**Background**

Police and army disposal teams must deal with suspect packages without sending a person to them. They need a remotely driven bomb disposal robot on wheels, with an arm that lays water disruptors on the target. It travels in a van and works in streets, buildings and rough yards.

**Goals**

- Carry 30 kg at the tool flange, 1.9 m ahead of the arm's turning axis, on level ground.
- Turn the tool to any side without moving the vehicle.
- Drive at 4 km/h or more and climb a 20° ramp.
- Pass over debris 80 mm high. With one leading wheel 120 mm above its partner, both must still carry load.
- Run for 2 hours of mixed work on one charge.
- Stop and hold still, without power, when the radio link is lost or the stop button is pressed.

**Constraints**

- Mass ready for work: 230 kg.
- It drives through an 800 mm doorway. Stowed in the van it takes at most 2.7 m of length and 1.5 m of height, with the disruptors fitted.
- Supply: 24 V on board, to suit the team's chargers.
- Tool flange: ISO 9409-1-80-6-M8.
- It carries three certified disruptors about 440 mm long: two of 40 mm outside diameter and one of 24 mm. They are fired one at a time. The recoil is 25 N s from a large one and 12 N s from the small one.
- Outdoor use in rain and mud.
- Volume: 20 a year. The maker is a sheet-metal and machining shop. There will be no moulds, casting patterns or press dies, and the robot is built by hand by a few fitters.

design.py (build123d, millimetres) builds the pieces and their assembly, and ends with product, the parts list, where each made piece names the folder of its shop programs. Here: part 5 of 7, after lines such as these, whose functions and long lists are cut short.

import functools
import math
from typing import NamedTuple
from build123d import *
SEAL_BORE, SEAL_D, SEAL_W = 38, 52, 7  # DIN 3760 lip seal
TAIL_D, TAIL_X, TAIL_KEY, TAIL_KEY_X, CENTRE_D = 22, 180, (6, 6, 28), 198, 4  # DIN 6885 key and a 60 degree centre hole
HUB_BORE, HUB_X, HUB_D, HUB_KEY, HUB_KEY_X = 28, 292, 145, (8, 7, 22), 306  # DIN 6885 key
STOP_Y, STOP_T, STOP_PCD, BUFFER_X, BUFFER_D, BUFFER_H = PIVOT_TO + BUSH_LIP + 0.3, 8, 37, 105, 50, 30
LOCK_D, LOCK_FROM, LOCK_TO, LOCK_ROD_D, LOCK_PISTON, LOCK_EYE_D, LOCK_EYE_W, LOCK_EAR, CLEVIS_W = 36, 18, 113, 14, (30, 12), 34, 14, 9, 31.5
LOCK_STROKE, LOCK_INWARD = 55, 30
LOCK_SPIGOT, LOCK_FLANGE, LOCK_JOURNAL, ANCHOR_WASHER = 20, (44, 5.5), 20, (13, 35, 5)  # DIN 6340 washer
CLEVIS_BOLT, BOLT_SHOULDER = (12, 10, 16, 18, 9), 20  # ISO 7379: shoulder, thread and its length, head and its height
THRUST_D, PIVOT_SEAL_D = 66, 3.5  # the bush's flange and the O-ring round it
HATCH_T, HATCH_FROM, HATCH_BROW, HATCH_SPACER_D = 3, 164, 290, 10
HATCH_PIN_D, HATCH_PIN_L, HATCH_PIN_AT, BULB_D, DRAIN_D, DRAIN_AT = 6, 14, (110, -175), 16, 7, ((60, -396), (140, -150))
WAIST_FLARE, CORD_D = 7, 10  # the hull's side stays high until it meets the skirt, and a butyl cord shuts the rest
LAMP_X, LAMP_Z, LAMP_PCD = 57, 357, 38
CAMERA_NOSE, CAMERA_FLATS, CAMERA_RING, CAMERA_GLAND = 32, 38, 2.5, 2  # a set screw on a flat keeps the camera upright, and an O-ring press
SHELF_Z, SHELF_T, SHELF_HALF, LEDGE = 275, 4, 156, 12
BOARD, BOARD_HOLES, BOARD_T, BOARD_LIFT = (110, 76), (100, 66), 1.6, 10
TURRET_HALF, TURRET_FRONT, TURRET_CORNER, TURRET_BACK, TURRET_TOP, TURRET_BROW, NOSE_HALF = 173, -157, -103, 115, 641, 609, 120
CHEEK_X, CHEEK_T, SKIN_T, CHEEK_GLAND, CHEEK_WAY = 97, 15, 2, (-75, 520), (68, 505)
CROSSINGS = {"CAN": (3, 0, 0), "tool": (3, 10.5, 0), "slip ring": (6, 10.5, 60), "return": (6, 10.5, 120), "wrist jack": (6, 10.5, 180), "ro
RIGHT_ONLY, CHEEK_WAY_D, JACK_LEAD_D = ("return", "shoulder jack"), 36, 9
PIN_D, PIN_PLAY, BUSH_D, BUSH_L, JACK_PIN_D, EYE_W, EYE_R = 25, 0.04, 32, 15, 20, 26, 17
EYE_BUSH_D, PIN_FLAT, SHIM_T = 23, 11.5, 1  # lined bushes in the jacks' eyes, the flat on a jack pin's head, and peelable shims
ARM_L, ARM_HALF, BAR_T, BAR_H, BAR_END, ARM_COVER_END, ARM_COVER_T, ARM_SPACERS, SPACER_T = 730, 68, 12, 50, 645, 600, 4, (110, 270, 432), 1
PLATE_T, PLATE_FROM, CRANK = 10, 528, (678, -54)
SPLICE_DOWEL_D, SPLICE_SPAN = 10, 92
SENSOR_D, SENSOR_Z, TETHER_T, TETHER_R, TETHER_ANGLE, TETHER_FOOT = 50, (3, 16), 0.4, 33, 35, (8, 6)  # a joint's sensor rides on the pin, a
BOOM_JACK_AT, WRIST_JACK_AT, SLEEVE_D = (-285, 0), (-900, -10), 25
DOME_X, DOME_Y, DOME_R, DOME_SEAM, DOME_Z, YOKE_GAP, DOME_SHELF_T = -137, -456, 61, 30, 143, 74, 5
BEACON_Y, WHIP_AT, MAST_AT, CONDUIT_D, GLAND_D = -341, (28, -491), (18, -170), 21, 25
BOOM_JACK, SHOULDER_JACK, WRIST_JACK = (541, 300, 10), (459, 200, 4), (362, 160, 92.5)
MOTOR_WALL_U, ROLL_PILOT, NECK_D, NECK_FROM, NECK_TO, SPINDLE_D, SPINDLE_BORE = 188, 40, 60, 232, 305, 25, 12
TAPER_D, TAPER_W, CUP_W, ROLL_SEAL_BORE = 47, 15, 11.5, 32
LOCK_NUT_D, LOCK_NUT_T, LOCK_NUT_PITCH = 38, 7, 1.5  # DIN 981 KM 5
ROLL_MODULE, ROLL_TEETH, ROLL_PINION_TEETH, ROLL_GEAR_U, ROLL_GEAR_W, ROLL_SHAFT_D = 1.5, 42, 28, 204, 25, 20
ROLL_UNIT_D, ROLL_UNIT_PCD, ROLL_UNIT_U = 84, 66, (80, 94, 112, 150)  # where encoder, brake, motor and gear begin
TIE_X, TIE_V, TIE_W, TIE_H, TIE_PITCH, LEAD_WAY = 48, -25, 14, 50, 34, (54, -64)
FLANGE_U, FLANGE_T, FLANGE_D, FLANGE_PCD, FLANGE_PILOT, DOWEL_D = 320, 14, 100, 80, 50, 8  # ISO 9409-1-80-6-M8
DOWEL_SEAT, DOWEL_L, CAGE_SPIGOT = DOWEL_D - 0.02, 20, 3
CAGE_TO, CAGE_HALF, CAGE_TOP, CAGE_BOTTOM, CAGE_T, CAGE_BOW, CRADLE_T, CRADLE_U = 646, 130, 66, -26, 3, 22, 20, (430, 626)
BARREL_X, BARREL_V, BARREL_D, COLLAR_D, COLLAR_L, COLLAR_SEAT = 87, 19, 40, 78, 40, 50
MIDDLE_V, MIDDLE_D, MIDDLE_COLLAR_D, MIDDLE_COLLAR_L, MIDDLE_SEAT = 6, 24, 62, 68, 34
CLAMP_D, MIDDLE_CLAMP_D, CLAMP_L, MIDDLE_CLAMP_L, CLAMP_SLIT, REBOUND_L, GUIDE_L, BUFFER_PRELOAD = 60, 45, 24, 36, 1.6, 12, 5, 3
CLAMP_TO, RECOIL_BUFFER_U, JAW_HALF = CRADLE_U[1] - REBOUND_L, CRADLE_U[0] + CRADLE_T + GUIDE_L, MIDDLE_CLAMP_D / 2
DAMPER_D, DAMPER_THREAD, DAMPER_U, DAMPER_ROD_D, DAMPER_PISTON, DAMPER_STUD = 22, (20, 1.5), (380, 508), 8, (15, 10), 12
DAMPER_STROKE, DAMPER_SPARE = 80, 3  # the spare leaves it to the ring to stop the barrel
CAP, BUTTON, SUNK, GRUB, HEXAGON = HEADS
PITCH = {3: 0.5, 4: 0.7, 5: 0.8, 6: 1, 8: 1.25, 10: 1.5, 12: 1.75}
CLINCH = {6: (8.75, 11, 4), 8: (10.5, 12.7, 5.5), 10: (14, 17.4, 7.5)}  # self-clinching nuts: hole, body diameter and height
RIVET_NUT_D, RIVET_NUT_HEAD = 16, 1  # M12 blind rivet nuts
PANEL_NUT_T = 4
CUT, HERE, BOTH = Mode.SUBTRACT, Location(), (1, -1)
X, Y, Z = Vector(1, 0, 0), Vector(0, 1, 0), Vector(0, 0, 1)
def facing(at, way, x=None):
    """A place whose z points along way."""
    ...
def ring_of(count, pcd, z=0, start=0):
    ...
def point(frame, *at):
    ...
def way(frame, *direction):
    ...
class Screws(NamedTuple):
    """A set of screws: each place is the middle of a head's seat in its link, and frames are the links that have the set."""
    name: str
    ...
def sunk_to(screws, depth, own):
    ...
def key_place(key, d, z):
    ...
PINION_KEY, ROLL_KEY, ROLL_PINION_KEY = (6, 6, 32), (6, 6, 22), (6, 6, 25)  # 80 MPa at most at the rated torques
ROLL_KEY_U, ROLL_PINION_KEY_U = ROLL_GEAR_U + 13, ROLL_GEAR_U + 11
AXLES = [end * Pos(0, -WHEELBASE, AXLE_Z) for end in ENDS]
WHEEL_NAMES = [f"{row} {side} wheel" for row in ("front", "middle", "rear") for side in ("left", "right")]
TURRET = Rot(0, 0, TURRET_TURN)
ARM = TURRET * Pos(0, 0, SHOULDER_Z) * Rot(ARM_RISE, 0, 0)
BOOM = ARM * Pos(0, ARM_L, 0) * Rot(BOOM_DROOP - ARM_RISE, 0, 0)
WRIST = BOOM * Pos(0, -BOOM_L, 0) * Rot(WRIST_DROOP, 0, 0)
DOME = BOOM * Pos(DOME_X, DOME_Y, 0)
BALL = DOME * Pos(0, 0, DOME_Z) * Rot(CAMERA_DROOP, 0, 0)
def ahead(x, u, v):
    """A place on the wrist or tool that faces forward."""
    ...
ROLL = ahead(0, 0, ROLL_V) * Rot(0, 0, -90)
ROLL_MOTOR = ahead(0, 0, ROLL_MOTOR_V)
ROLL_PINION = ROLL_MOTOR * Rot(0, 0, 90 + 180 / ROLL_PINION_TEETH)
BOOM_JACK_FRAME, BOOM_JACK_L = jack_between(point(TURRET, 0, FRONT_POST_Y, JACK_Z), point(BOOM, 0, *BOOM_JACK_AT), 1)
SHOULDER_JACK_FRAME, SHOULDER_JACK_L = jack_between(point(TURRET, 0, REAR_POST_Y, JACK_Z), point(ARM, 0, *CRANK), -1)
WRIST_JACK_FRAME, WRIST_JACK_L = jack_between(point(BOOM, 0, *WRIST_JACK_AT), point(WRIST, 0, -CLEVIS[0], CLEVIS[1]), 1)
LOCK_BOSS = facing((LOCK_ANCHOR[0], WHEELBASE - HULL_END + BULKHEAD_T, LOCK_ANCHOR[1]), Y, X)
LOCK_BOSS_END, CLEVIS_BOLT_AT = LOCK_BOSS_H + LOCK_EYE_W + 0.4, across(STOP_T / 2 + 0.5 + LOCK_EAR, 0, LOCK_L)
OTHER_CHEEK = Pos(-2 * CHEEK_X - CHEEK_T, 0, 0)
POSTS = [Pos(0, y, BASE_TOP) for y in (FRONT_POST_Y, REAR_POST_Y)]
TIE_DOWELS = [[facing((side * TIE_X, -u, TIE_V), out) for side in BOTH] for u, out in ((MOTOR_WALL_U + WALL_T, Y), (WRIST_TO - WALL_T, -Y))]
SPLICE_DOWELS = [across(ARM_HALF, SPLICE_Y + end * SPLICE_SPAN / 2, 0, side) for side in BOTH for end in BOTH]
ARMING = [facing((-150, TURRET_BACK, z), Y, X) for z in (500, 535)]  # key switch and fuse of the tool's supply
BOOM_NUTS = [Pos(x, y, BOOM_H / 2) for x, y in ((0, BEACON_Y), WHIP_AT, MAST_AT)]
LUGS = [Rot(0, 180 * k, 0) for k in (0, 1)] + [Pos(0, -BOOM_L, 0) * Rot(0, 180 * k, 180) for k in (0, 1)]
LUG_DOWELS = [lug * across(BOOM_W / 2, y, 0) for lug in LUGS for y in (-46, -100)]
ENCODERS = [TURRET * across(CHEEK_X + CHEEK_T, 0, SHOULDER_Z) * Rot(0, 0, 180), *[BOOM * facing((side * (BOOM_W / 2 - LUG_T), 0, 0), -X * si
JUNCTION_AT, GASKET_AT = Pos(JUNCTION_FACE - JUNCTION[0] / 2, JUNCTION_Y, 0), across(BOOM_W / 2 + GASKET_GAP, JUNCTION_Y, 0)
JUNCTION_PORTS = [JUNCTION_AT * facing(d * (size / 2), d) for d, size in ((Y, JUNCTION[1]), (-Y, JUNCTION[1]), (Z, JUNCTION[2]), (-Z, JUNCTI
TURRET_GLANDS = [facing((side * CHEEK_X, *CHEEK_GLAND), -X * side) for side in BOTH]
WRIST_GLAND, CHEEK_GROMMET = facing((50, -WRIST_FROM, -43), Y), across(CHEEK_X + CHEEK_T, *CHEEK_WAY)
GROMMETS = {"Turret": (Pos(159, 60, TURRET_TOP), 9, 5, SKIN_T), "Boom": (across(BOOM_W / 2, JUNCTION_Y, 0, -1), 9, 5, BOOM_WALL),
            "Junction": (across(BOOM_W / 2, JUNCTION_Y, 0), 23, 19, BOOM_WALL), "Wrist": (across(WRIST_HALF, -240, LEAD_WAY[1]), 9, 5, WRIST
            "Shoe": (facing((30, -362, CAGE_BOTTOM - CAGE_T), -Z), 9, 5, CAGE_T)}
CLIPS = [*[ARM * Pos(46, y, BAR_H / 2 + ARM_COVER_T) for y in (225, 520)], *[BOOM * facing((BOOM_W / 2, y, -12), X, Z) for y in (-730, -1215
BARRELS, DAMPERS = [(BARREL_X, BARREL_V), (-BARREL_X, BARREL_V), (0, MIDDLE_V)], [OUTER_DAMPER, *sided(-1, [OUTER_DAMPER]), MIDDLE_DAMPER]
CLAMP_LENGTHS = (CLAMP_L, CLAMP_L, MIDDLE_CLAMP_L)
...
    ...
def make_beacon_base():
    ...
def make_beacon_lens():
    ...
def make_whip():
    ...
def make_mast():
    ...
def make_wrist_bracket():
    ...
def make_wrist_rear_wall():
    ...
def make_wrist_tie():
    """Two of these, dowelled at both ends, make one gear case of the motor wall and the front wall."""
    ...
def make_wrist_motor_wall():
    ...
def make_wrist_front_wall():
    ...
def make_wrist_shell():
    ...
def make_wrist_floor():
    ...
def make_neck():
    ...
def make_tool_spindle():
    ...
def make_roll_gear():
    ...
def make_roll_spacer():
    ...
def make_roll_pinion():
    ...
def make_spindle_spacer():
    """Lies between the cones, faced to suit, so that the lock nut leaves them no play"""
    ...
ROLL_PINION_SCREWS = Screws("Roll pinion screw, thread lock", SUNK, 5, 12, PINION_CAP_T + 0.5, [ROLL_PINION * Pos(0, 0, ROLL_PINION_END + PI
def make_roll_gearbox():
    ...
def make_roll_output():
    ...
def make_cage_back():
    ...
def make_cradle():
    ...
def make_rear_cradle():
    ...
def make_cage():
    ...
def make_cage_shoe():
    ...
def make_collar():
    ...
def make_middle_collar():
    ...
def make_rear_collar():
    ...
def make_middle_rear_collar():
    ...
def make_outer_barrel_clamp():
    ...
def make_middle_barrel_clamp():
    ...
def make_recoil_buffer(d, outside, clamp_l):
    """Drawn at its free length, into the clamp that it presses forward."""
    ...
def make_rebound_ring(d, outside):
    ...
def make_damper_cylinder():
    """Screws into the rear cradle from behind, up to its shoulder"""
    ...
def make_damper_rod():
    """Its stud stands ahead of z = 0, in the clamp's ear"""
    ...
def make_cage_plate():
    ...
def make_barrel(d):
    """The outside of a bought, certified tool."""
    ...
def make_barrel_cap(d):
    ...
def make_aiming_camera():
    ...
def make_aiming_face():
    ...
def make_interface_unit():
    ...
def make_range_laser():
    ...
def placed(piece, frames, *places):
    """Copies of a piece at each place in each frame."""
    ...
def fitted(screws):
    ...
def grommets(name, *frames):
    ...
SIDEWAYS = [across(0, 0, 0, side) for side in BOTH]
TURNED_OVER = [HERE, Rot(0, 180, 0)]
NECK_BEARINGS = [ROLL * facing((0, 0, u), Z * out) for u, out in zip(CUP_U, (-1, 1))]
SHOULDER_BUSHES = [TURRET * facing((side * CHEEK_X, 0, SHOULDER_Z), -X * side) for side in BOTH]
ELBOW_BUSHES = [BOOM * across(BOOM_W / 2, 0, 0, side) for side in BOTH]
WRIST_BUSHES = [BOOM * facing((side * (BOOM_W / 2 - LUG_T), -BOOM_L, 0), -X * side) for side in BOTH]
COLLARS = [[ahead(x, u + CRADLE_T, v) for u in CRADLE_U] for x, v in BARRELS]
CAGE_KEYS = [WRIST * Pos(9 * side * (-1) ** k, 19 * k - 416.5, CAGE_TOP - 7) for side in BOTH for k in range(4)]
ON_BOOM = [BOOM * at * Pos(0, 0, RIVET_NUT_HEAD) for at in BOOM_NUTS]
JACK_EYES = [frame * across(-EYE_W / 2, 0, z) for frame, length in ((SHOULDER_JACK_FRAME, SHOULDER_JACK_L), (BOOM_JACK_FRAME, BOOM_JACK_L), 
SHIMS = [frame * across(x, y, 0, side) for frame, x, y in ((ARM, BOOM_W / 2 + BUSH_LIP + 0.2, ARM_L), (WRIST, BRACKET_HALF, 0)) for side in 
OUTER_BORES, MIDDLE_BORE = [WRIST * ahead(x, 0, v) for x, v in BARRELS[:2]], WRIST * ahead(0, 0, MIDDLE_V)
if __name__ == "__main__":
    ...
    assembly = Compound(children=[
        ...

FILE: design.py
        *fitted(SLIP_SCREWS),  # Slip ring screw, thread lock
        *placed(make_turret_cheek(), [TURRET], HERE, OTHER_CHEEK),  # Turret cheek
        *fitted(CHEEK_SCREWS),  # Cheek screw, thread lock
        *placed(make_jack_post(), [TURRET], *POSTS),  # Jack post
        *fitted(POST_SCREWS),  # Post screw, thread lock
        *placed(make_box_rail(), [TURRET], HERE, Pos(12 - 2 * (TURRET_HALF - SKIN_T), 0, 0)),  # Box rail
        *fitted(RAIL_SCREWS),  # Box rail screw
        TURRET * TURRET_UNITS[0] * make_boxed_unit(TURRET_UNIT, 4, RADIO_SOCKETS, False),  # Video radio unit-1
        TURRET * TURRET_UNITS[1] * make_boxed_unit(TURRET_UNIT, 12, DRIVER_SOCKETS, False),  # Arm motor driver-1
        *fitted(TURRET_UNIT_SCREWS),  # Turret unit screw, thread lock
        TURRET * make_left_turret_cover(),  # Left turret cover-1
        TURRET * make_right_turret_cover(),  # Right turret cover-1
        TURRET * make_cover_seal(1),  # Left cover seal-1
        TURRET * make_cover_seal(-1),  # Right cover seal-1
        TURRET * ARMING[0] * make_panel_unit(key=True),  # Tool key switch-1
        TURRET * ARMING[1] * make_panel_unit(key=False),  # Tool fuse-1
        *placed(make_panel_nut(20), [TURRET], *[at * Pos(0, 0, -SKIN_T - PANEL_NUT_T) for at in ARMING]),  # Turret panel nut
        *fitted(BOX_SIDE_SCREWS),  # Box side screw, thread lock
        *fitted(BOX_FRONT_SCREWS),  # Box front screw, thread lock
        *fitted(BOX_TOP_SCREWS),  # Box top screw, thread lock
        *placed(make_arm_bush(), [*SHOULDER_BUSHES, *ELBOW_BUSHES, *WRIST_BUSHES]),  # Arm bush
        *placed(make_ring(PIN_D + 0.2, 42, 0, SHIM_T, 0.1), SHIMS),  # Shim
        *placed(make_ring(JACK_PIN_D, EYE_BUSH_D + 0.04, 0.5, EYE_W - 0.5), JACK_EYES),  # Eye bush
        ENCODERS[2] * make_encoder(),  # Elbow limit switch-1
        ENCODERS[2] * make_encoder_hub(),  # Elbow limit cam-1
        *placed(make_encoder(), ENCODERS[:2]),  # Joint encoder
        *placed(make_encoder_hub(), ENCODERS[:2]),  # Joint encoder hub
        ENCODERS[0] * make_tether(threaded=False),  # Shoulder encoder tether-1
        ENCODERS[1] * make_tether(threaded=True),  # Elbow encoder tether-1
        ENCODERS[2] * make_tether(threaded=True),  # Elbow limit tether-1
        *fitted(ENCODER_SCREWS),  # Encoder screw, thread lock
        *fitted(CHEEK_ENCODER_SCREWS),  # Shoulder encoder screw, thread lock
        *fitted(ENCODER_GRUBS),  # Encoder set screw, thread lock
        ARM * SIDEWAYS[0] * make_shoulder_pin(),  # Shoulder pin-1
        *placed(make_shoulder_spacer(), [ARM], *SIDEWAYS),  # Shoulder spacer
        *fitted(SHOULDER_GRUBS),  # Shoulder set screw, thread lock
        *placed(make_arm_bar(), [ARM], *TURNED_OVER),  # Arm bar
        *placed(make_arm_spacer(), [ARM], *[Pos(0, y, 0) for y in ARM_SPACERS]),  # Arm spacer
        *fitted(SPACER_SCREWS),  # Arm spacer screw, thread lock
        *placed(make_arm_cover(), [ARM], *TURNED_OVER),  # Arm cover
        *fitted(ARM_COVER_SCREWS),  # Arm cover screw, thread lock
        ARM * make_left_elbow_plate(),  # Left elbow plate-1
        ARM * make_right_elbow_plate(),  # Right elbow plate-1
        *fitted(PLATE_SCREWS),  # Elbow plate screw, thread lock
        *placed(make_dowel(SPLICE_DOWEL_D), [ARM], *SPLICE_DOWELS),  # Elbow plate dowel
        ARM * ELBOW_PIN_AT * make_elbow_pin(),  # Elbow pin-1
        *placed(make_elbow_spacer(), [ARM * Pos(0, ARM_L, 0)], *SIDEWAYS),  # Elbow spacer
        ARM * ELBOW_PIN_AT * make_elbow_cap(),  # Elbow cap-1
        *fitted(ELBOW_SCREWS),  # Elbow pin screw, thread lock
        *fitted(ELBOW_GRUBS),  # Elbow set screw, thread lock
        PIN_PLACES[0] * make_load_pin(),  # Load pin-1
        *placed(make_fork_pin(), PIN_PLACES[1:3]),  # Fork pin
        *placed(make_boom_pin(), PIN_PLACES[3:5]),  # Boom pin
        PIN_PLACES[5] * make_crank_pin(),  # Crank pin-1
        *placed(make_crank_spacer(), [ARM * Pos(0, *CRANK)], *SIDEWAYS),  # Crank spacer
        *placed(make_pin_cap(), [*PIN_PLACES, *(axle * LOCK_BOSS * Pos(0, 0, LOCK_BOSS_END) for axle in AXLES)]),  # Pin cap
        *fitted(PIN_SCREWS),  # Jack pin screw, thread lock
        *fitted(PIN_KEEPERS),  # Pin keeper screw, thread lock
        SHOULDER_JACK_FRAME * make_jack_case(),  # Shoulder jack case-1
        SHOULDER_JACK_FRAME * make_jack_tube(SHOULDER_JACK, 85, 46, 30),  # Shoulder jack tube-1
        SHOULDER_JACK_FRAME * make_jack_wiper(SHOULDER_JACK, 46, 30),  # Shoulder jack wiper-1
        SHOULDER_JACK_FRAME * make_jack_rod(SHOULDER_JACK, SHOULDER_JACK_L, 30),  # Shoulder jack rod-1
        BOOM_JACK_FRAME * make_jack_case(),  # Boom jack case-1
        BOOM_JACK_FRAME * make_jack_tube(BOOM_JACK, 85, 46, 30),  # Boom jack tube-1
        BOOM_JACK_FRAME * make_jack_wiper(BOOM_JACK, 46, 30),  # Boom jack wiper-1
        BOOM_JACK_FRAME * make_jack_rod(BOOM_JACK, BOOM_JACK_L, 30),  # Boom jack rod-1
        WRIST_JACK_FRAME * make_wrist_jack_case(),  # Wrist jack case-1
        WRIST_JACK_FRAME * make_jack_tube(WRIST_JACK, 205, 36, 22),  # Wrist jack tube-1
        WRIST_JACK_FRAME * make_jack_rod(WRIST_JACK, WRIST_JACK_L, 22),  # Wrist jack rod-1
        BOOM * make_boom_tube(),  # Boom tube-1
        BOOM * make_boom_liner(),  # Boom liner-1
        *fitted(LINER_SCREWS),  # Boom liner screw, thread lock
        *placed(make_boom_lug(), [BOOM], *LUGS),  # Boom lug
        *fitted(LUG_SCREWS),  # Boom lug screw, thread lock
        *placed(make_dowel(), [BOOM * at for at in LUG_DOWELS], Pos(0, 0, -DOWEL_L / 2)),  # Boom lug dowel
        *placed(make_boom_sleeve(), [BOOM * Pos(0, *at) for at in (BOOM_JACK_AT, WRIST_JACK_AT)], *SIDEWAYS),  # Boom sleeve
        BOOM * JUNCTION_AT * make_junction_box(),  # Junction box-1
        BOOM * GASKET_AT * make_junction_gasket(),  # Junction gasket-1
        *fitted(JUNCTION_SCREWS),  # Junction screw
        BOOM * make_terminal_block(),  # Terminal block-1
        *fitted(BLOCK_SCREWS),  # Terminal block screw, thread lock
        *placed(make_gland(), [BOOM * JUNCTION_PORTS[0], BOOM * JUNCTION_PORTS[1], WRIST * WRIST_GLAND, TURRET * TURRET_GLANDS[0]]),  # Conduit gland
        TURRET * TURRET_GLANDS[1] * make_gland(JACK_LEAD_D),  # Cable gland-1
        BOOM * JUNCTION_PORTS[2] * make_plug(),  # Aerial plug-1
        BOOM * JUNCTION_PORTS[3] * make_plug(),  # Tool plug-1
        *grommets("Turret", TURRET),  # Turret grommet
        TURRET * CHEEK_GROMMET * make_cheek_grommet(without=RIGHT_ONLY),  # Left cheek grommet-1
        TURRET * OTHER_CHEEK * CHEEK_GROMMET * make_cheek_grommet(),  # Right cheek grommet-1
        *grommets("Boom", BOOM),  # Boom grommet
        *grommets("Junction", BOOM),  # Junction grommet
        *grommets("Wrist", WRIST),  # Wrist grommet
        *grommets("Tool", WRIST),  # Tool grommet
        *grommets("Shoe", WRIST),  # Shoe grommet
        *placed(make_clip(), CLIPS),  # Conduit clip
        *fitted(CLIP_SCREWS),  # Clip screw, thread lock
        *placed(make_rivet_nut(), [BOOM], *BOOM_NUTS),  # Rivet nut
        ON_BOOM[0] * make_beacon_base(),  # Beacon base-1
        ON_BOOM[0] * make_beacon_lens(),  # Beacon lens-1
        ON_BOOM[1] * make_whip(),  # Whip antenna-1
        ON_BOOM[2] * make_mast(),  # Video antenna-1
        BOOM * make_camera_shelf(),  # Camera shelf-1
        *fitted(DOME_SHELF_SCREWS),  # Camera shelf screw, thread lock
        DOME * make_dome_base(),  # Dome base-1

        DOME * make_dome_yoke(),  # Dome yoke-1
        BALL * make_dome_ball(),  # Dome ball-1
        BALL * facing((0, 8 - DOME_R, 0), -Y) * make_dome_window(),  # Dome window-1
        *fitted(DOME_SCREWS),  # Dome screw
        WRIST * SIDEWAYS[0] * make_wrist_pin(),  # Wrist pin-1
        *fitted(WRIST_GRUBS),  # Wrist set screw, thread lock
        WRIST * make_wrist_bracket(),  # Wrist bracket-1
        WRIST * make_wrist_rear_wall(),  # Wrist rear wall-1
        *fitted(BRACKET_SCREWS),  # Wrist bracket screw, thread lock
        WRIST * make_wrist_motor_wall(),  # Wrist motor wall-1
        WRIST * make_wrist_front_wall(),  # Wrist front wall-1
        *placed(make_wrist_tie(), [WRIST], HERE, Pos(-2 * TIE_X, 0, 0)),  # Wrist tie
        *placed(make_dowel(), [WRIST], *TIE_DOWELS[0], *TIE_DOWELS[1]),  # Wrist dowel
        *fitted(TIE_SCREWS),  # Wrist tie screw, thread lock
        WRIST * make_wrist_shell(),  # Wrist shell-1
        *fitted(SHELL_SCREWS),  # Wrist shell screw, thread lock
        WRIST * make_wrist_floor(),  # Wrist floor-1
        *fitted(WRIST_FLOOR_SCREWS),  # Wrist floor screw, thread lock
        WRIST * ROLL * make_neck(),  # Neck-1
        *fitted(NECK_SCREWS),  # Neck screw, thread lock
        *placed(make_taper_ring(True), [WRIST], *NECK_BEARINGS),  # Roll bearing outer
        *placed(make_taper_ring(False), [WRIST], *NECK_BEARINGS),  # Roll bearing inner
        WRIST * ROLL * make_ring(ROLL_SEAL_BORE, TAPER_D, NECK_TO - SEAL_W, NECK_TO),  # Roll seal-1
        WRIST * ROLL * make_tool_spindle(),  # Tool spindle-1
        WRIST * ROLL * make_roll_spacer(),  # Roll spacer-1
        WRIST * ROLL * make_spindle_spacer(),  # Spindle spacer-1
        WRIST * ROLL * key_place(ROLL_KEY, SPINDLE_D, ROLL_KEY_U) * make_key(ROLL_KEY),  # Roll key-1
        WRIST * ROLL * make_roll_gear(),  # Roll gear-1
        WRIST * ROLL * Pos(0, 0, ROLL_GEAR_U) * make_lock_nut(),  # Roll lock nut, thread lock-1
        WRIST * ROLL_MOTOR * make_roll_gearbox(),  # Roll gearbox-1
        WRIST * ROLL_MOTOR * make_can(70, *ROLL_UNIT_U[2:], 8),  # Roll motor-1
        WRIST * ROLL_MOTOR * make_can(48, *ROLL_UNIT_U[1:3]),  # Roll brake-1
        WRIST * ROLL_MOTOR * make_can(40, *ROLL_UNIT_U[:2]),  # Roll encoder-1
        WRIST * ROLL_PINION * make_roll_output(),  # Roll gear output-1
        *fitted(ROLL_MOTOR_SCREWS),  # Roll motor screw, thread lock
        WRIST * ROLL_PINION * key_place(ROLL_PINION_KEY, ROLL_SHAFT_D, ROLL_PINION_KEY_U) * make_key(ROLL_PINION_KEY),  # Roll pinion key-1
        WRIST * ROLL_PINION * make_roll_pinion(),  # Roll pinion-1
        *fitted(ROLL_PINION_SCREWS),  # Roll pinion screw, thread lock
        WRIST * DOWEL_AT * make_dowel(),  # Flange dowel-1
        WRIST * make_cage_back(),  # Cage back-1
        *fitted(FLANGE_SCREWS),  # Tool flange screw, thread lock
        WRIST * Pos(0, -CRADLE_U[0], 0) * make_rear_cradle(),  # Rear cradle-1
        WRIST * Pos(0, -CRADLE_U[1], 0) * make_cradle(),  # Cradle-1
        WRIST * make_cage(),  # Cage-1
        *fitted(CAGE_SCREWS),  # Cage screw, thread lock
        WRIST * make_cage_shoe(),  # Cage shoe-1
        *fitted(SHOE_SCREWS),  # Shoe screw, thread lock
        WRIST * CAGE_PLATE * make_cage_plate(),  # Cage plate-1
        *fitted(CAGE_PLATE_SCREWS),  # Cage plate screw, thread lock
        *placed(make_collar(), [WRIST], COLLARS[0][1], COLLARS[1][1]),  # Collar
        *placed(make_rear_collar(), [WRIST], COLLARS[0][0], COLLARS[1][0]),  # Rear collar
        WRIST * COLLARS[2][1] * make_middle_collar(),  # Middle collar-1
        WRIST * COLLARS[2][0] * make_middle_rear_collar(),  # Middle rear collar-1
        *fitted(COLLAR_GRUBS),  # Collar set screw, thread lock
        *placed(make_barrel(BARREL_D), OUTER_BORES),  # Outer barrel
        *placed(make_barrel_cap(BARREL_D), OUTER_BORES),  # Outer barrel cap
        MIDDLE_BORE * make_barrel(MIDDLE_D),  # Middle barrel-1
        MIDDLE_BORE * make_barrel_cap(MIDDLE_D),  # Middle barrel cap-1
        *placed(make_outer_barrel_clamp(), [WRIST], *CLAMPS[:2]),  # Outer barrel clamp
        *fitted(OUTER_CLAMP_SCREWS),  # Outer clamp screw, thread lock
        *placed(make_recoil_buffer(BARREL_D, CLAMP_D, CLAMP_L), OUTER_BORES),  # Outer recoil buffer
        *placed(make_rebound_ring(BARREL_D, CLAMP_D), OUTER_BORES),  # Outer rebound ring
        WRIST * CLAMPS[2] * make_middle_barrel_clamp(),  # Middle barrel clamp-1
        *fitted(MIDDLE_CLAMP_SCREWS),  # Middle clamp screw, thread lock
        MIDDLE_BORE * make_recoil_buffer(MIDDLE_D, MIDDLE_CLAMP_D, MIDDLE_CLAMP_L),  # Middle recoil buffer-1
        MIDDLE_BORE * make_rebound_ring(MIDDLE_D, MIDDLE_CLAMP_D),  # Middle rebound ring-1
        *placed(make_damper_cylinder(), [WRIST], *[ahead(x, 0, v) for x, v in DAMPERS]),  # Recoil damper
        *placed(make_damper_rod(), [WRIST], *[ahead(x, CLAMP_TO - length, v) for (x, v), length in zip(DAMPERS, CLAMP_LENGTHS)]),  # Recoil damper rod
        WRIST * make_aiming_camera(),  # Aiming camera-1
        WRIST * make_aiming_face(),  # Aiming camera face-1
        *fitted(AIM_SCREWS),  # Aiming camera screw
        WRIST * make_interface_unit(),  # Interface unit-1
        *placed(make_terminal_key(), CAGE_KEYS[:4]),  # Red tool terminal
        *placed(make_terminal_key(), CAGE_KEYS[4:]),  # Black tool terminal
        *fitted(INITIATOR_SCREWS),  # Interface unit screw
        WRIST * make_range_laser(),  # Range laser-1
        *fitted(LASER_SCREWS),  # Range laser screw
    ])

    # ------------------------------------------------------------ product

    SCREW_SETS = [value for value in list(globals().values()) if isinstance(value, Screws)]

    def made(folder, material, finish):
        return {"folder": folder, "material": material, "finish": finish}

    def bought(name, finish, grams=None, material=None, threads=None):
        return {key: value for key, value in dict(bought=name, finish=finish, grams=grams, material=material, threads=threads).items() if value}

    def holes_for(screws, depth, own=HERE):
        """The tapped holes of a bought unit."""
        return [{"male": False, "d": screws.d, "pitch": PITCH[screws.d], "from": at.position, "to": point(at, 0, 0, -depth)} for at in sunk_to(screws, screws.grip, own)]

    def stud(d, pitch, start, end, male=True):
        return [{"male": male, "d": d, "pitch": pitch, "from": [0, 0, start], "to": [0, 0, end]}]

    def copies(name, *numbers):
        return [f"{name}-{n}" for n in numbers]

    def one(*names):
        return [f"{name}-1" for name in names]

    def of_set(screws, *frames):
        """The copies of a set of screws in those of its frames, or in all."""
        count = len(screws.places)
        return [f"{screws.name}-{k * count + i + 1}" for k in frames or range(len(screws.frames)) for i in range(count)]

    def all_of(*sets):
        return [name for screws in sets for name in of_set(screws)]

    def put(names, direction, travel=60):
        return {"put": [names] if isinstance(names, str) else names, "from": direction, "travel": travel}

    def drive_in(screws, *frames, only=None):
        """A step for each direction in which screws of a set go in."""
        steps, count = {}, len(screws.places)
        for k in frames or range(len(screws.frames)):
            for i in only or range(count):
                out = way(screws.frames[k] * screws.places[i], 0, 0, 1)
                steps.setdefault(tuple(round(v, 4) + 0 for v in out), put([], out, screws.length + 4))["put"].append(f"{screws.name}-{k * count + i + 1}")
        return list(steps.values())

    def group(name, steps, direction, travel):
        return [{"group": name, "steps": steps}, put(f"@{name}", direction, travel)]

    SHEET, PLATE, STEEL, STAINLESS, BRONZE = "aluminium 5052-H32", "aluminium 6061-T6", "alloy steel 42CrMo4", "stainless steel 303", "phosphor bronze"
    NAVY, BLACK, PALE, ANODISED, BRIGHT, PLASTIC = "#20242e paint", "#1b1c20 paint", "#c9c7bc paint", "#1b1c20 anodised", "aluminium", "#1d1d1f plastic"
    WHEEL = "wheel 4.80/4.00-8 with ribbed tyre on a 3.50-8 rim"
    # At the joint these give 1.27 x 48 x 0.85 = 52, 0.48 x 200 x 0.7 x 5.1 x 0.95 = 325 and 0.38 x 120 x 0.7 x 1.5 x 0.97 = 46 N m lasting
    WHEEL_DRIVE = "brushless motor 24 V 400 W 3000 rpm with 48:1 planetary gear, 2 N m brake and encoder"
    TURRET_DRIVE = "brushless motor 24 V 150 W 3000 rpm with 200:1 bevel planetary gear, 0.5 N m brake and multi-turn absolute encoder"  # if the arm snags, the brake slips at 770 N m
    ROLL_DRIVE = "brushless motor 24 V 120 W 3000 rpm with 120:1 strain wave gear size 20, 0.5 N m brake and multi-turn absolute encoder"
    AXLE_LOCK = f"self-contained hydraulic lockout cylinder 12 kN, {LOCK_STROKE} mm stroke, {LOCK_JOURNAL} mm eye, damped, with normally shut solenoid valve 24 V 10 W"
    SLIP_RING = "sealed slip ring IP65 with flange gasket, 2 x 60 A and 12 x 5 A"
    ELBOW_LIMIT = "sealed hollow-shaft cam limit switch 25 mm with spring tether, two positive-opening contacts 24 V 2 A"
    SLEWING_RING = "sealed four-point slewing ring bearing 300 mm, internal gear module 2, 102 teeth"
    # 3000 rpm through 20:1 on a ball screw of 5 mm lead is 12.5 mm/s; at 76% efficiency 200 W push 12 kN and 110 W 6.5 kN
    JACKS = {"Shoulder": "ball-screw linear actuator 24 V 200 W 12 kN, 200 mm stroke, 20 mm eyes, with brake, limit switches and potentiometer",
             "Boom": "ball-screw linear actuator 24 V 200 W 12 kN, 300 mm stroke, 20 mm eyes, with brake, limit switches, potentiometer and a socket for the load pin",
             "Wrist": "ball-screw linear actuator 24 V 110 W 6.5 kN, 160 mm stroke, 20 mm eyes, with brake, limit switches and potentiometer"}
    DOME_CAMERA = "pan and tilt ball camera 12 V 12 W with two geared motors and encoders"
    ENCODER = "sealed hollow-shaft absolute encoder 25 mm with spring tether, CANopen, 12 V 1 W"
    DAMPER = f"hydraulic damper M20 x 1.5, {DAMPER_STROKE} mm stroke, 4 kN, damped on extension only"
    ROLL_BEARING = f"taper roller bearing 32005 X, {SPINDLE_D} x {TAPER_D} x {TAPER_W}"
    POST_CLAMP = "battery post clamp with M8 stud and insulating cover"
    FUSED_CLAMP = "battery post clamp with M8 main stud, 30 A fuse on an M6 outlet, and insulating cover"
    TERMINAL_STRIP, INTERFACE, AIMING = "four-way push-button terminal unit", "certified tool interface unit, isolated, 24 V", "aiming camera 12 V 2 W"

    pieces = {
        "Hull floor": made("hull_floor", SHEET, NAVY), "Hull side": made("hull_side", SHEET, NAVY), "Bulkhead": made("bulkhead", PLATE, NAVY),
        "Cross frame": made("cross_frame", SHEET, NAVY), "Hull knee": made("hull_knee", SHEET, NAVY), "Deck rail": made("deck_rail", PLATE, NAVY), "Shelf ledge": made("shelf_ledge", PLATE, NAVY),
        "Deck": made("deck", SHEET, NAVY), "Pivot housing": made("pivot_housing", PLATE, ANODISED), "Trunnion bush": made("trunnion_bush", BRONZE, "bronze"),
        "Axle shell": made("axle_shell", SHEET, NAVY), "Axle back": made("axle_back", SHEET, NAVY), "Trunnion": made("trunnion", STEEL, "nickel steel"),
        "Stop bar": made("stop_bar", "structural steel S355", "zinc steel"), "Axle cover": made("axle_cover", SHEET, NAVY), "Cover register": made("cover_register", SHEET, BRIGHT),
        "Skid plate": made("skid_plate", SHEET, BLACK), "Tow bracket": made("tow_bracket", SHEET, NAVY), "Drive ring": made("drive_ring", PLATE, NAVY),
        "Drive housing": made("drive_housing", PLATE, NAVY), "Bearing spacer": made("bearing_spacer", PLATE, BRIGHT), "Hub shaft": made("hub_shaft", STEEL, "zinc steel"),
        "Wheel hub": made("wheel_hub", "aluminium 7075-T6", BRIGHT), "Hub cap": made("hub_cap", PLATE, BRIGHT),
        "Battery tray": made("battery_tray", "stainless steel 304", "stainless steel"), "Battery strap": made("battery_strap", "stainless steel 304", "stainless steel"),
        "Battery pad": made("battery_pad", "foam", "black rubber"), "Shelf": made("shelf", SHEET, BRIGHT), "Supervisor board": made("supervisor_board", "FR4", "green plastic"),
        "Front hatch": made("front_hatch", SHEET, NAVY), "Rear hatch": made("rear_hatch", SHEET, NAVY),
        "Hatch gasket": made("hatch_gasket", "foam", "black rubber"), "Hatch pad": made("hatch_pad", "foam", "black rubber"),
        "Hood": made("hood", SHEET, NAVY), "Lamp plate": made("lamp_plate", SHEET, NAVY), "Terminal plate": made("terminal_plate", SHEET, BLACK), "Socket plate": made("socket_plate", SHEET, BLACK),
        "Camera block": made("camera_block", PLATE, ANODISED), "Camera face": made("camera_face", SHEET, ANODISED), "Tail box": made("tail_box", SHEET, NAVY), "Tail lid": made("tail_lid", SHEET, NAVY),
        "Turret pinion": made("turret_pinion", STEEL, "blackened steel"), "Pinion cap": made("pinion_cap", STAINLESS, "stainless steel"),
        "Turret base": made("turret_base", PLATE, NAVY), "Turret cheek": made("turret_cheek", PLATE, ANODISED),
        "Jack post": made("jack_post", PLATE, ANODISED), "Box rail": made("box_rail", PLATE, BRIGHT),
        "Left turret cover": made("left_turret_cover", SHEET, NAVY), "Right turret cover": made("right_turret_cover", SHEET, NAVY),
        "Shoulder pin": made("shoulder_pin", STEEL, "nickel steel"), "Shoulder spacer": made("shoulder_spacer", PLATE, ANODISED),
        "Arm bar": made("arm_bar", PLATE, NAVY), "Arm spacer": made("arm_spacer", PLATE, ANODISED), "Arm cover": made("arm_cover", SHEET, NAVY),
        "Left elbow plate": made("left_elbow_plate", PLATE, BRIGHT), "Right elbow plate": made("right_elbow_plate", PLATE, BRIGHT),
        "Elbow pin": made("elbow_pin", STAINLESS, "stainless steel"), "Elbow spacer": made("elbow_spacer", PLATE, BRIGHT), "Elbow cap": made("elbow_cap", STAINLESS, "stainless steel"),
        "Fork pin": made("fork_pin", STAINLESS, "stainless steel"), "Boom pin": made("boom_pin", STEEL, "nickel steel"), "Crank pin": made("crank_pin", STEEL, "nickel steel"),
        "Crank spacer": made("crank_spacer", PLATE, BRIGHT), "Pin cap": made("pin_cap", STAINLESS, "stainless steel"),
        "Boom tube": made("boom_tube", PLATE, NAVY), "Boom liner": made("boom_liner", SHEET, ANODISED), "Boom lug": made("boom_lug", PLATE, ANODISED), "Boom sleeve": made("boom_sleeve", PLATE, ANODISED),
        "Junction box": made("junction_box", PLATE, ANODISED), "Camera shelf": made("camera_shelf", SHEET, BLACK),
        "Wrist pin": made("wrist_pin", STAINLESS, "stainless steel"), "Wrist bracket": made("wrist_bracket", PLATE, ANODISED),
        "Wrist rear wall": made("wrist_rear_wall", PLATE, ANODISED), "Wrist motor wall": made("wrist_motor_wall", PLATE, ANODISED), "Wrist front wall": made("wrist_front_wall", PLATE, ANODISED),
        "Wrist shell": made("wrist_shell", SHEET, NAVY), "Wrist floor": made("wrist_floor", SHEET, NAVY), "Neck": made("neck", PLATE, ANODISED),
        "Tool spindle": made("tool_spindle", STEEL, "blackened steel"), "Roll spacer": made("roll_spacer", STAINLESS, "stainless steel"),
        "Roll gear": made("roll_gear", STEEL, "blackened steel"), "Roll pinion": made("roll_pinion", STEEL, "blackened steel"),
        "Cage back": made("cage_back", PLATE, BRIGHT), "Cradle": made("cradle", PLATE, ANODISED), "Rear cradle": made("rear_cradle", PLATE, ANODISED),
        "Cage": made("cage", SHEET, PALE), "Cage shoe": made("cage_shoe", SHEET, PALE), "Junction gasket": made("junction_gasket", "rubber EPDM", "black rubber"),
        "Outer barrel clamp": made("outer_barrel_clamp", "structural steel S355", "zinc steel"), "Middle barrel clamp": made("middle_barrel_clamp", "structural steel S355", "zinc steel"),
        "Collar": made("collar", "acetal (POM)", PLASTIC), "Middle collar": made("middle_collar", "acetal (POM)", PLASTIC),
        "Rear collar": made("rear_collar", "acetal (POM)", PLASTIC), "Middle rear collar": made("middle_rear_collar", "acetal (POM)", PLASTIC), "Cage plate": made("cage_plate", "brass C260", "brass"),
        "Lock boss": made("lock_boss", STEEL, "nickel steel"), "Inner spacer": made("inner_spacer", STAINLESS, "stainless steel"), "Spindle spacer": made("spindle_spacer", STAINLESS, "stainless steel"),
        "Wrist tie": made("wrist_tie", PLATE, ANODISED), "Camera cover": made("camera_cover", SHEET, ANODISED),

        "Tyre": bought(WHEEL, "#262626 rubber", 2700, "rubber"), "Rim": bought(WHEEL, "#c4c6c8 paint", 1700, "steel"), "Tyre valve": bought(WHEEL, "black rubber", 10, "rubber"),
        "Wheel bearing outer": bought("sealed ball bearing 6206-2RS, 30 x 62 x 16", "steel", 135, "steel"), "Wheel bearing inner": bought("sealed ball bearing 6206-2RS, 30 x 62 x 16", "steel", 65, "steel"),
        "Roll bearing outer": bought(ROLL_BEARING, "steel", 40, "steel"), "Roll bearing inner": bought(ROLL_BEARING, "steel", 75, "steel"),
        "Roll seal": bought(f"double-lip shaft seal DIN 3760 {ROLL_SEAL_BORE} x {TAPER_D} x {SEAL_W} NBR", "black rubber", 12, "rubber NBR"),
        "Roll lock nut, thread lock": bought("slotted lock nut DIN 981 KM 5, M25 x 1.5", "steel", None, "steel", stud(SPINDLE_D, LOCK_NUT_PITCH, 0, -LOCK_NUT_T, False)),
        "Shaft seal": bought("double-lip shaft seal DIN 3760 38 x 52 x 7 NBR", "black rubber", 14, "rubber NBR"),
        "Hub circlip": {**bought("circlip DIN 471 30 x 1.5", "blackened steel", 4, "spring steel"), "flexible": True},
        "Anchor washer": bought("heavy washer DIN 6340 13 x 35 x 5, black zinc flake", "blackened steel", None, "steel"),
        **{name: bought("parallel key DIN 6885 A {} x {} x {}".format(*key), "steel", material="steel") for name, key in
           (("Drive key", TAIL_KEY), ("Hub key", HUB_KEY), ("Pinion key", PINION_KEY), ("Roll key", ROLL_KEY), ("Roll pinion key", ROLL_PINION_KEY))},
        **{name: bought(f"self-clinching nut M{d}, knurled", "stainless steel", None, "stainless steel", stud(d, PITCH[d], 3, -CLINCH[d][2], False)) for name, d in (("Cover nut", 10), ("Tow bracket nut", 8), ("Keeper nut", 6))},
        **{name: bought(f"panel nut M{d} x 1", "nickel steel", None, "brass", stud(d, 1, PANEL_NUT_T, 0, False)) for name, d in (("Socket nut", 20), ("Turret panel nut", 20), ("Switch nut", 22))},
        **{name: bought("hardened dowel pin ISO 8734 8 x 20", "steel", None, "hardened steel") for name in ("Stop bar dowel", "Trunnion dowel", "Turret dowel", "Deck dowel", "Wrist dowel", "Flange dowel")},
        **{name: bought(f"dowel pin ISO 8734 {d} x {DOWEL_L}, hardened stainless", "stainless steel", None, "stainless steel") for name, d in (("Boom lug dowel", DOWEL_D), ("Elbow plate dowel", SPLICE_DOWEL_D))},
        "Hatch pin": bought(f"dowel pin ISO 2338 {HATCH_PIN_D} x {HATCH_PIN_L}", "stainless steel", None, "stainless steel"),
        "Axle lock cylinder": bought(AXLE_LOCK, "zinc steel", 800, "steel"), "Axle lock rod": bought(AXLE_LOCK, "chrome", 330, "steel", holes_for(Screws("", CAP, CLEVIS_BOLT[1], 0, BOLT_SHOULDER, [CLEVIS_BOLT_AT], HULL), CLEVIS_W - BOLT_SHOULDER)),
        "Clevis bolt, thread lock": bought(f"shoulder screw ISO 7379 {CLEVIS_BOLT[0]} x {BOLT_SHOULDER}, M{CLEVIS_BOLT[1]}, 12.9, black oxide", "blackened steel", None, "steel",
                                           stud(CLEVIS_BOLT[1], PITCH[CLEVIS_BOLT[1]], -BOLT_SHOULDER, -BOLT_SHOULDER - CLEVIS_BOLT[2])),
        "Grease nipple": bought("grease nipple DIN 71412 B M6 x 1, 45 degrees", "stainless steel", 7, "stainless steel", stud(6, 1, 0, -5)),
        "Camera O-ring": bought(f"O-ring {CAMERA_NOSE} x {CAMERA_RING} EPDM", "black rubber", 1, "rubber EPDM"),
        "Deck seal": bought(f"butyl sealing cord {CORD_D} mm, cut to length", "black rubber", None, "rubber"),
        **{f"{side} cover seal": bought(f"polyurethane sealant, gunned as a fillet into the {side.lower()} cover", "black rubber", None, "rubber") for side in ("Left", "Right")},
        "Pivot seal": bought(f"O-ring {THRUST_D} x {PIVOT_SEAL_D} NBR", "black rubber", 3, "rubber NBR"),
        "Chin rest": bought("EPDM wedge profile 12 mm, cut to length", "black rubber", None, "rubber EPDM"),
        "Edge seal": bought("clip-on EPDM edge seal with 16 mm sponge bulb, cut to length", "black rubber", 18, "rubber EPDM"),
        "Arm bush": bought("self-lubricating flanged bush 25 x 32 x 18, graphite-plugged bronze", "bronze", None, "bronze"),
        "Eye bush": bought("PTFE-lined wrapped bush ISO 3547 20 x 23 x 25", "bronze", None, "bronze"),
        "Load pin": bought(f"sealed two-axis load pin {JACK_PIN_D} mm, 15 kN, two 4-20 mA outputs, made to the fork pin's drawing", "stainless steel", None, "stainless steel", holes_for(PIN_SCREWS, 11)),
        "Shim": bought("laminated shim 25 x 42 x 2, peeled to fit", "stainless steel", None, "stainless steel"),
        "Slip ring case": bought(SLIP_RING, ANODISED, 650, "aluminium"), "Slip ring stem": bought(SLIP_RING, BRIGHT, 200, "aluminium"),
        "Elbow limit switch": bought(ELBOW_LIMIT, PLASTIC, 50, "aluminium"), "Elbow limit cam": bought(ELBOW_LIMIT, "steel", 25, "steel", holes_for(ENCODER_GRUBS, 4)),
        "Arm fuse": bought("fuse holder with 60 A fuse", "red plastic", 50), "Hatch connector": bought("sealed 24-way socket with keyed, latched plug, 5 A", PLASTIC, 45),
        "Battery post fuse": bought(FUSED_CLAMP, "brass", 110, "brass"), "Plus post cover": bought(FUSED_CLAMP, "red plastic", 12, "PVC"),
        "Post clamp": bought(POST_CLAMP, "brass", 70, "brass"), "Post cover": bought(POST_CLAMP, PLASTIC, 9, "PVC"),
        "Shoulder encoder tether": {**bought(ENCODER, "stainless steel", 5, "spring steel"), "flexible": True},
        **{name: {**bought(unit, "stainless steel", 5, "spring steel", holes_for(ENCODER_SCREWS, TETHER_FOOT[1])), "flexible": True} for name, unit in (("Elbow encoder tether", ENCODER), ("Elbow limit tether", ELBOW_LIMIT))},
        "Recoil damper": bought(DAMPER, "blackened steel", 210, "steel", stud(*DAMPER_THREAD, CRADLE_U[0], DAMPER_U[1])),
        "Recoil damper rod": bought(DAMPER, "chrome", 60, "steel", stud(DAMPER_ROD_D, PITCH[DAMPER_ROD_D], 0, DAMPER_STUD)),
        "Tool key switch": bought("sealed key switch M20, two poles, 24 V 4 A", "stainless steel", 45, threads=stud(20, 1, 0, -10)),
        "Tool fuse": bought("sealed panel fuse holder M20 with 3 A fuse", PLASTIC, 15, threads=stud(20, 1, 0, -10)),
        "Terminal block": bought("plug-in terminal block 24 V 8 A, 48 contacts in four rows", "#8d9094 plastic", 45, "PA6", holes_for(BLOCK_SCREWS, 7)),
        **{f"{name} {part}": piece for name, d, outside, grams in (("Outer", BARREL_D, CLAMP_D, 125), ("Middle", MIDDLE_D, MIDDLE_CLAMP_D, 85)) for part, piece in (
            ("recoil buffer", bought(f"cellular polyurethane buffer tube {d + 1} x {outside}, 600 kg/m3, cut to length", "black rubber", grams, "foam")),
            ("rebound ring", bought(f"rubber buffer ring {d + 1} x {outside + 4} x {REBOUND_L}", "black rubber", None, "rubber EPDM")))},
        "Rivet nut": {**bought("blind rivet nut M12, knurled, with a thin head", "stainless steel", None, "stainless steel", stud(12, 1.75, RIVET_NUT_HEAD, -16, False)), "set": True},
        "Hatch spacer": bought("spacer 5.3 x 10 x 4", "stainless steel", None, "stainless steel"),
        "Wheel gearbox": bought(WHEEL_DRIVE, "steel", 1700, "steel", holes_for(GEARBOX_SCREWS, 12)), "Wheel gear output": bought(WHEEL_DRIVE, "steel", 300, "steel"),
        "Wheel motor": bought(WHEEL_DRIVE, BLACK, 2000), "Wheel brake": bought(WHEEL_DRIVE, "zinc steel", 450), "Wheel encoder": bought(WHEEL_DRIVE, PLASTIC, 40),
        "Buffer": bought(f"rubber buffer {BUFFER_D} x {BUFFER_H}, 70 Shore A, with steel faces, M8 inside", "black rubber", 130, "rubber", holes_for(BUFFER_SCREWS, 12)),
        "Battery": bought("sealed lead-acid battery 12 V 60 Ah", "#55585c plastic", 18000, "ABS"),
        "Wheel motor driver": bought("four-channel brushless motor driver 24 V 4 x 50 A with brake and valve outputs and CAN", BRIGHT, 650),
        "Contactor": bought("sealed contactor 24 V 400 A, coil 24 V 5 W", PLASTIC, 450), "Main fuse": bought("fuse holder with 250 A time-lag fuse", "red plastic", 110),
        "Fuse block": bought("two-way fuse block with 10 A and 20 A blade fuses", PLASTIC, 60),
        "Main controller": bought("vehicle controller 12 V 5 W with CAN and tilt sensor", "#3b5f8a paint", 260), "Converter": bought("converter 24 V to 12 V 8 A, fused", BRIGHT, 240),
        "Video radio unit": bought("video encoder and radio 12 V 15 W with CAN and two 50 ohm aerial sockets, sealed IP67", BRIGHT, 550), "Arm motor driver": bought("four-channel driver for brushed and brushless motors 24 V 4 x 20 A with brake outputs, two 4-20 mA inputs and CAN, sealed IP67", BRIGHT, 650),
        "Board standoff": bought("hexagon standoff M3 x 10, male and female", "brass", 2, "brass", stud(3, 0.5, -BOARD_LIFT, -BOARD_LIFT - SHELF_T) + stud(3, 0.5, 0, -7, False)),
        "Latch": bought("over-centre toggle latch", "#3a3b3d paint", 70, "steel"), "Latch keeper": bought("latch keeper stud M6", "stainless steel", 14, "stainless steel", stud(6, 1, 0, -9)),
        "Lamp": bought("LED driving lamp 12 V 3 W", "#e8ece8 plastic", 45, "aluminium", holes_for(Screws("", BUTTON, 3, 0, 0, ring_of(3, LAMP_PCD), HULL), 7)),
        "Lamp driver": bought("LED lamp driver 12 V 10 W", BLACK, 70, "aluminium", holes_for(DIMMER_SCREWS, 10)),
        "Capped socket": bought("sealed panel socket M20 with screw cap", "#a9aba4 paint", 40, "aluminium", stud(20, 1, 0, -11)),
        "Terminal strip": bought(TERMINAL_STRIP, PLASTIC, 22), "Red terminal": bought(TERMINAL_STRIP, "#d8452e plastic", 1), "Black terminal": bought(TERMINAL_STRIP, PLASTIC, 1),
        "Drive camera": bought("sealed bullet camera 12 V 2 W with two flats", "#33363a plastic", 120),
        "Stop button": bought("emergency stop button M22, two channels, 24 V 3 A", "red plastic", 60, threads=stud(22, 1, 0, -10)),
        "Isolator switch": bought("battery isolator switch M22, 24 V 250 A, 400 A for 5 min, with a second pole of 20 A", PLASTIC, 170, threads=stud(22, 1, 10, -HATCH_T)),
        "Slewing ring outer": bought(SLEWING_RING, "blackened steel", 3600, "steel", holes_for(SLEW_OUTER_SCREWS, 22)), "Slewing ring inner": bought(SLEWING_RING, "blackened steel", 3600, "steel"),
        "Turret gearbox": bought(TURRET_DRIVE, BRIGHT, 1100, "aluminium"), "Turret gear output": bought(TURRET_DRIVE, "steel", 110, "steel", holes_for(PINION_SCREWS, 11)),
        "Turret motor": bought(TURRET_DRIVE, BLACK, 1000), "Turret brake": bought(TURRET_DRIVE, "zinc steel", 220), "Turret encoder": bought(TURRET_DRIVE, PLASTIC, 50),
        "Joint encoder": bought(ENCODER, PLASTIC, 50, "aluminium"), "Joint encoder hub": bought(ENCODER, "steel", 25, "steel", holes_for(ENCODER_GRUBS, 4)),
        "Shoulder jack case": bought(JACKS["Shoulder"], "#232426 paint", 3400, "aluminium"), "Shoulder jack tube": bought(JACKS["Shoulder"], BRIGHT, 750, "aluminium"),
        "Shoulder jack wiper": bought(JACKS["Shoulder"], PLASTIC, 15), "Shoulder jack rod": bought(JACKS["Shoulder"], "chrome", 950, "steel"),

        "Boom jack case": bought(JACKS["Boom"], "#232426 paint", 3400, "aluminium"), "Boom jack tube": bought(JACKS["Boom"], BRIGHT, 950, "aluminium"),
        "Boom jack wiper": bought(JACKS["Boom"], PLASTIC, 15), "Boom jack rod": bought(JACKS["Boom"], "chrome", 1250, "steel"),
        "Wrist jack case": bought(JACKS["Wrist"], "#2a2c2b plastic", 1300, "aluminium"), "Wrist jack tube": bought(JACKS["Wrist"], PLASTIC, 200, "aluminium"),
        "Wrist jack rod": bought(JACKS["Wrist"], "chrome", 400, "steel"),
        "Conduit gland": bought("conduit gland M25", "#3a3c3a plastic", 18, "PA6", stud(GLAND_D, 1.5, 0, -6)),
        "Cable gland": bought(f"cable gland M25 for a {JACK_LEAD_D} mm cable, IP68", "#3a3c3a plastic", 20, "PA6", stud(GLAND_D, 1.5, 0, -6)),
        **{f"{side} cheek grommet": bought(f"EPDM sealing grommet {CHEEK_WAY_D} with {count} cable holes, for a {CHEEK_T} mm wall", "black rubber", None, "rubber EPDM")
           for side, count in (("Left", len(CROSSINGS) - len(RIGHT_ONLY)), ("Right", len(CROSSINGS)))},
        "Aerial plug": bought("circular military socket M20 with plug, one 50 ohm coaxial contact", "#6b6a3f paint", 70, "aluminium", stud(20, 1.5, 0, -6)),
        "Tool plug": bought("circular military socket M20 with plug", "#6b6a3f paint", 70, "aluminium", stud(20, 1.5, 0, -6)),
        **{f"{name} grommet": bought(f"EPDM grommet {way_d} x {hole} for a {wall} mm wall", "black rubber", None, "rubber EPDM") for name, (_, hole, way_d, wall) in GROMMETS.items()},
        "Conduit clip": bought(f"P-clip {CONDUIT_D} mm", "#303234 paint", 8, "steel"),
        "Beacon base": bought("LED beacon 12 V 3 W with M12 stud", PLASTIC, 150, threads=stud(12, 1.75, 0, -16)), "Beacon lens": bought("LED beacon 12 V 3 W with M12 stud", "#e0281c plastic", 40),
        "Whip antenna": bought("whip antenna with M12 base", PLASTIC, 30, threads=stud(12, 1.75, 0, -16)), "Video antenna": bought("collinear antenna with M12 base", PLASTIC, 90, threads=stud(12, 1.75, 0, -16)),
        "Dome base": bought(DOME_CAMERA, "#232324 paint", 550, "aluminium", holes_for(DOME_SCREWS, 10)), "Dome yoke": bought(DOME_CAMERA, "#232324 paint", 450, "aluminium"),
        "Dome ball": bought(DOME_CAMERA, "#28282a paint", 480, "aluminium"), "Dome window": bought(DOME_CAMERA, "#101216 plastic", 8),
        "Roll gearbox": bought(ROLL_DRIVE, "steel", 520, "steel", holes_for(ROLL_MOTOR_SCREWS, 10, ROLL_MOTOR)), "Roll gear output": bought(ROLL_DRIVE, "steel", 70, "steel", holes_for(ROLL_PINION_SCREWS, 10, ROLL_PINION)),
        "Roll motor": bought(ROLL_DRIVE, BLACK, 380), "Roll brake": bought(ROLL_DRIVE, "zinc steel", 130), "Roll encoder": bought(ROLL_DRIVE, PLASTIC, 40),
        "Outer barrel": bought("certified water disruptor, 40 mm outside", "stainless steel", 2500, "stainless steel"), "Outer barrel cap": bought("certified water disruptor, 40 mm outside", "#dccfa8 plastic", 15),
        "Middle barrel": bought("certified water disruptor, 24 mm outside", "stainless steel", 1000, "stainless steel"), "Middle barrel cap": bought("certified water disruptor, 24 mm outside", "#dccfa8 plastic", 8),
        "Aiming camera": bought(AIMING, PLASTIC, 90, "aluminium", holes_for(AIM_SCREWS, 12)), "Aiming camera face": bought(AIMING, "#d6d6d0 paint", 15),
        "Interface unit": bought(INTERFACE, PLASTIC, 220, "aluminium", holes_for(INITIATOR_SCREWS, 12)),
        "Red tool terminal": bought(INTERFACE, "#d8452e plastic", 1), "Black tool terminal": bought(INTERFACE, PLASTIC, 1),
        "Range laser": bought("laser range finder 12 V 1 W", "#5fc4b4 plastic", 35, "aluminium", holes_for(LASER_SCREWS, 7)),
        **{s.name: {"bought": f"{s.kind} M{s.d}x{s.length}", "finish": "blackened steel" if s is ANCHOR_BOLTS else "stainless steel"} for s in SCREW_SETS},
    }

    # ------------------------------------------------------------ what moves as one

    def nuts(name, k):
        return copies(name, *range(4 * k + 1, 4 * k + 5))

    def axle_copies(k):
        return [*nuts("Cover nut", k), *nuts("Tow bracket nut", k), *nuts("Stop bar dowel", k), *pair("Trunnion dowel", k),
                *(f"{name}-{k + 1}" for name in ("Axle shell", "Axle back", "Trunnion", "Stop bar", "Axle cover", "Cover register", "Skid plate", "Tow bracket")),
                *(name for screws in (TRUNNION_SCREWS, STOP_SCREWS, COVER_SCREWS, REGISTER_SCREWS, SKID_SCREWS, TOW_SCREWS) for name in of_set(screws, k))]

    def numbered(k, *names):
        return [f"{name}-{k + 1}" for name in names]

    def pair(name, k):
        return copies(name, 2 * k + 1, 2 * k + 2)

    def drive_copies(k):
        return [*numbered(k, "Drive ring", "Drive housing", "Bearing spacer", "Shaft seal", "Wheel gearbox", "Wheel motor", "Wheel brake", "Wheel encoder"),
                *pair("Wheel bearing outer", k), *of_set(DRUM_SCREWS, k), *of_set(GEARBOX_SCREWS, k)]

    def wheel_copies(k):
        return [*numbered(k, "Hub shaft", "Inner spacer", "Hub circlip", "Drive key", "Hub key", "Wheel gear output", "Wheel hub", "Hub cap", "Rim", "Tyre", "Tyre valve"),
                *pair("Wheel bearing inner", k), *of_set(CAP_SCREWS, k), *of_set(SHAFT_SCREWS, k), *of_set(WHEEL_BOLTS, k)]

    def pin_copies(k):
        return [PIN_NAMES[k], f"Pin cap-{k + 1}", *of_set(PIN_SCREWS, k), *(of_set(PIN_KEEPERS, list(KEPT_PINS).index(k)) if k in KEPT_PINS else [])]

    def camera_copies(k):
        return [*numbered(k, "Camera block", "Drive camera", "Camera O-ring", "Camera face"), *of_set(FACE_SCREWS, k), *of_set(CAMERA_GRUBS, k)]

    def jack_case(name):
        return [copy for copy in one(f"{name} jack case", f"{name} jack tube", f"{name} jack wiper") if copy[:-2] in pieces]

    PIN_NAMES = ["Load pin-1", *copies("Fork pin", 1, 2), *copies("Boom pin", 1, 2), "Crank pin-1"]
    TURRET_DOWELS, RIVET_NUTS, KEEPER_NUTS = copies("Turret dowel", 1, 2, 3, 4), copies("Rivet nut", 1, 2, 3), nuts("Keeper nut", 0)
    AXLE_NAMES, AXLE_WHEELS = ("front axle", "rear axle"), ((0, 1), (4, 5))
    CARRIERS = ["front axle"] * 2 + ["hull"] * 2 + ["rear axle"] * 2
    TOOL_TERMINALS = [*copies("Red tool terminal", 1, 2, 3, 4), *copies("Black tool terminal", 1, 2, 3, 4)]
    DISRUPTORS = (("Outer", 1), ("Outer", 2), ("Middle", 1))
    BARREL_CLAMPS, RECOIL_BUFFERS, REBOUND_RINGS = ([f"{name} {part}-{n}" for name, n in DISRUPTORS] for part in ("barrel clamp", "recoil buffer", "rebound ring"))
    BARREL_NAMES, CLAMP_SCREWS = ("left barrel", "right barrel", "middle barrel"), (of_set(OUTER_CLAMP_SCREWS, 0), of_set(OUTER_CLAMP_SCREWS, 1), of_set(MIDDLE_CLAMP_SCREWS))
    bodies = {
        "hull": ["Hull floor-1"],
        **{name: [*axle_copies(k), *drive_copies(a), *drive_copies(b)] for k, (name, (a, b)) in enumerate(zip(AXLE_NAMES, AXLE_WHEELS))},
        **{name: wheel_copies(k) for k, name in enumerate(WHEEL_NAMES)},
        "turret": [*one("Turret base", "Slip ring case", "Tool key switch", "Tool fuse", "Camera cover", "Slewing ring inner", "Video radio unit", "Arm motor driver", "Left turret cover", "Right turret cover", "Joint encoder", "Turret grommet"), *TURRET_DOWELS,
                   *one("Shoulder encoder tether", "Left cover seal", "Right cover seal", "Left cheek grommet", "Right cheek grommet", "Cable gland"),
                   *(copy for name in ("Turret cheek", "Jack post", "Box rail", "Arm bush", "Turret panel nut") for copy in pair(name, 0)), "Conduit gland-4", *camera_copies(1), *pin_copies(0), *pin_copies(1),
                   *all_of(CHEEK_ENCODER_SCREWS, SLEW_INNER_SCREWS, CHEEK_SCREWS, POST_SCREWS, SLIP_SCREWS, SIDE_COVER_SCREWS, RAIL_SCREWS, TURRET_UNIT_SCREWS, BOX_SIDE_SCREWS, BOX_FRONT_SCREWS, BOX_TOP_SCREWS, MOUNT_SCREWS)],
        "turret pinion": [*one("Turret pinion", "Turret gear output", "Pinion key", "Pinion cap"), *of_set(PINION_SCREWS)],
        "lower arm": [*(copy for name in ("Arm bar", "Arm cover", "Shoulder spacer", "Elbow spacer", "Crank spacer", "Joint encoder hub", "Conduit clip", "Shim") for copy in pair(name, 0)),
                      *one("Shoulder pin", "Left elbow plate", "Right elbow plate", "Elbow pin", "Elbow cap", "Elbow limit cam"), *copies("Arm spacer", 1, 2, 3), *nuts("Elbow plate dowel", 0), *pin_copies(5), *of_set(CLIP_SCREWS, 0, 1),
                      *all_of(SHOULDER_GRUBS, SPACER_SCREWS, ARM_COVER_SCREWS, PLATE_SCREWS, ELBOW_SCREWS, ELBOW_GRUBS, ENCODER_GRUBS)],
        "boom": [*one("Boom tube", "Boom liner", "Junction box", "Terminal block", "Elbow limit switch", "Beacon base", "Beacon lens", "Whip antenna", "Video antenna", "Camera shelf", "Dome base", "Boom grommet", "Junction grommet"), *copies("Boom lug", 1, 2, 3, 4), *copies("Boom sleeve", 1, 2, 3, 4),
                 *RIVET_NUTS, *copies("Arm bush", 3, 4, 5, 6), "Joint encoder-2", *pair("Conduit gland", 0), *pair("Conduit clip", 1), *pin_copies(3), *pin_copies(4),
                 *one("Aerial plug", "Tool plug", "Junction gasket", "Elbow limit tether", "Elbow encoder tether"), *nuts("Boom lug dowel", 0), *nuts("Boom lug dowel", 1),
                 *of_set(CLIP_SCREWS, 2, 3), *all_of(ENCODER_SCREWS, BLOCK_SCREWS, LUG_SCREWS, LINER_SCREWS, JUNCTION_SCREWS, DOME_SHELF_SCREWS, DOME_SCREWS)],
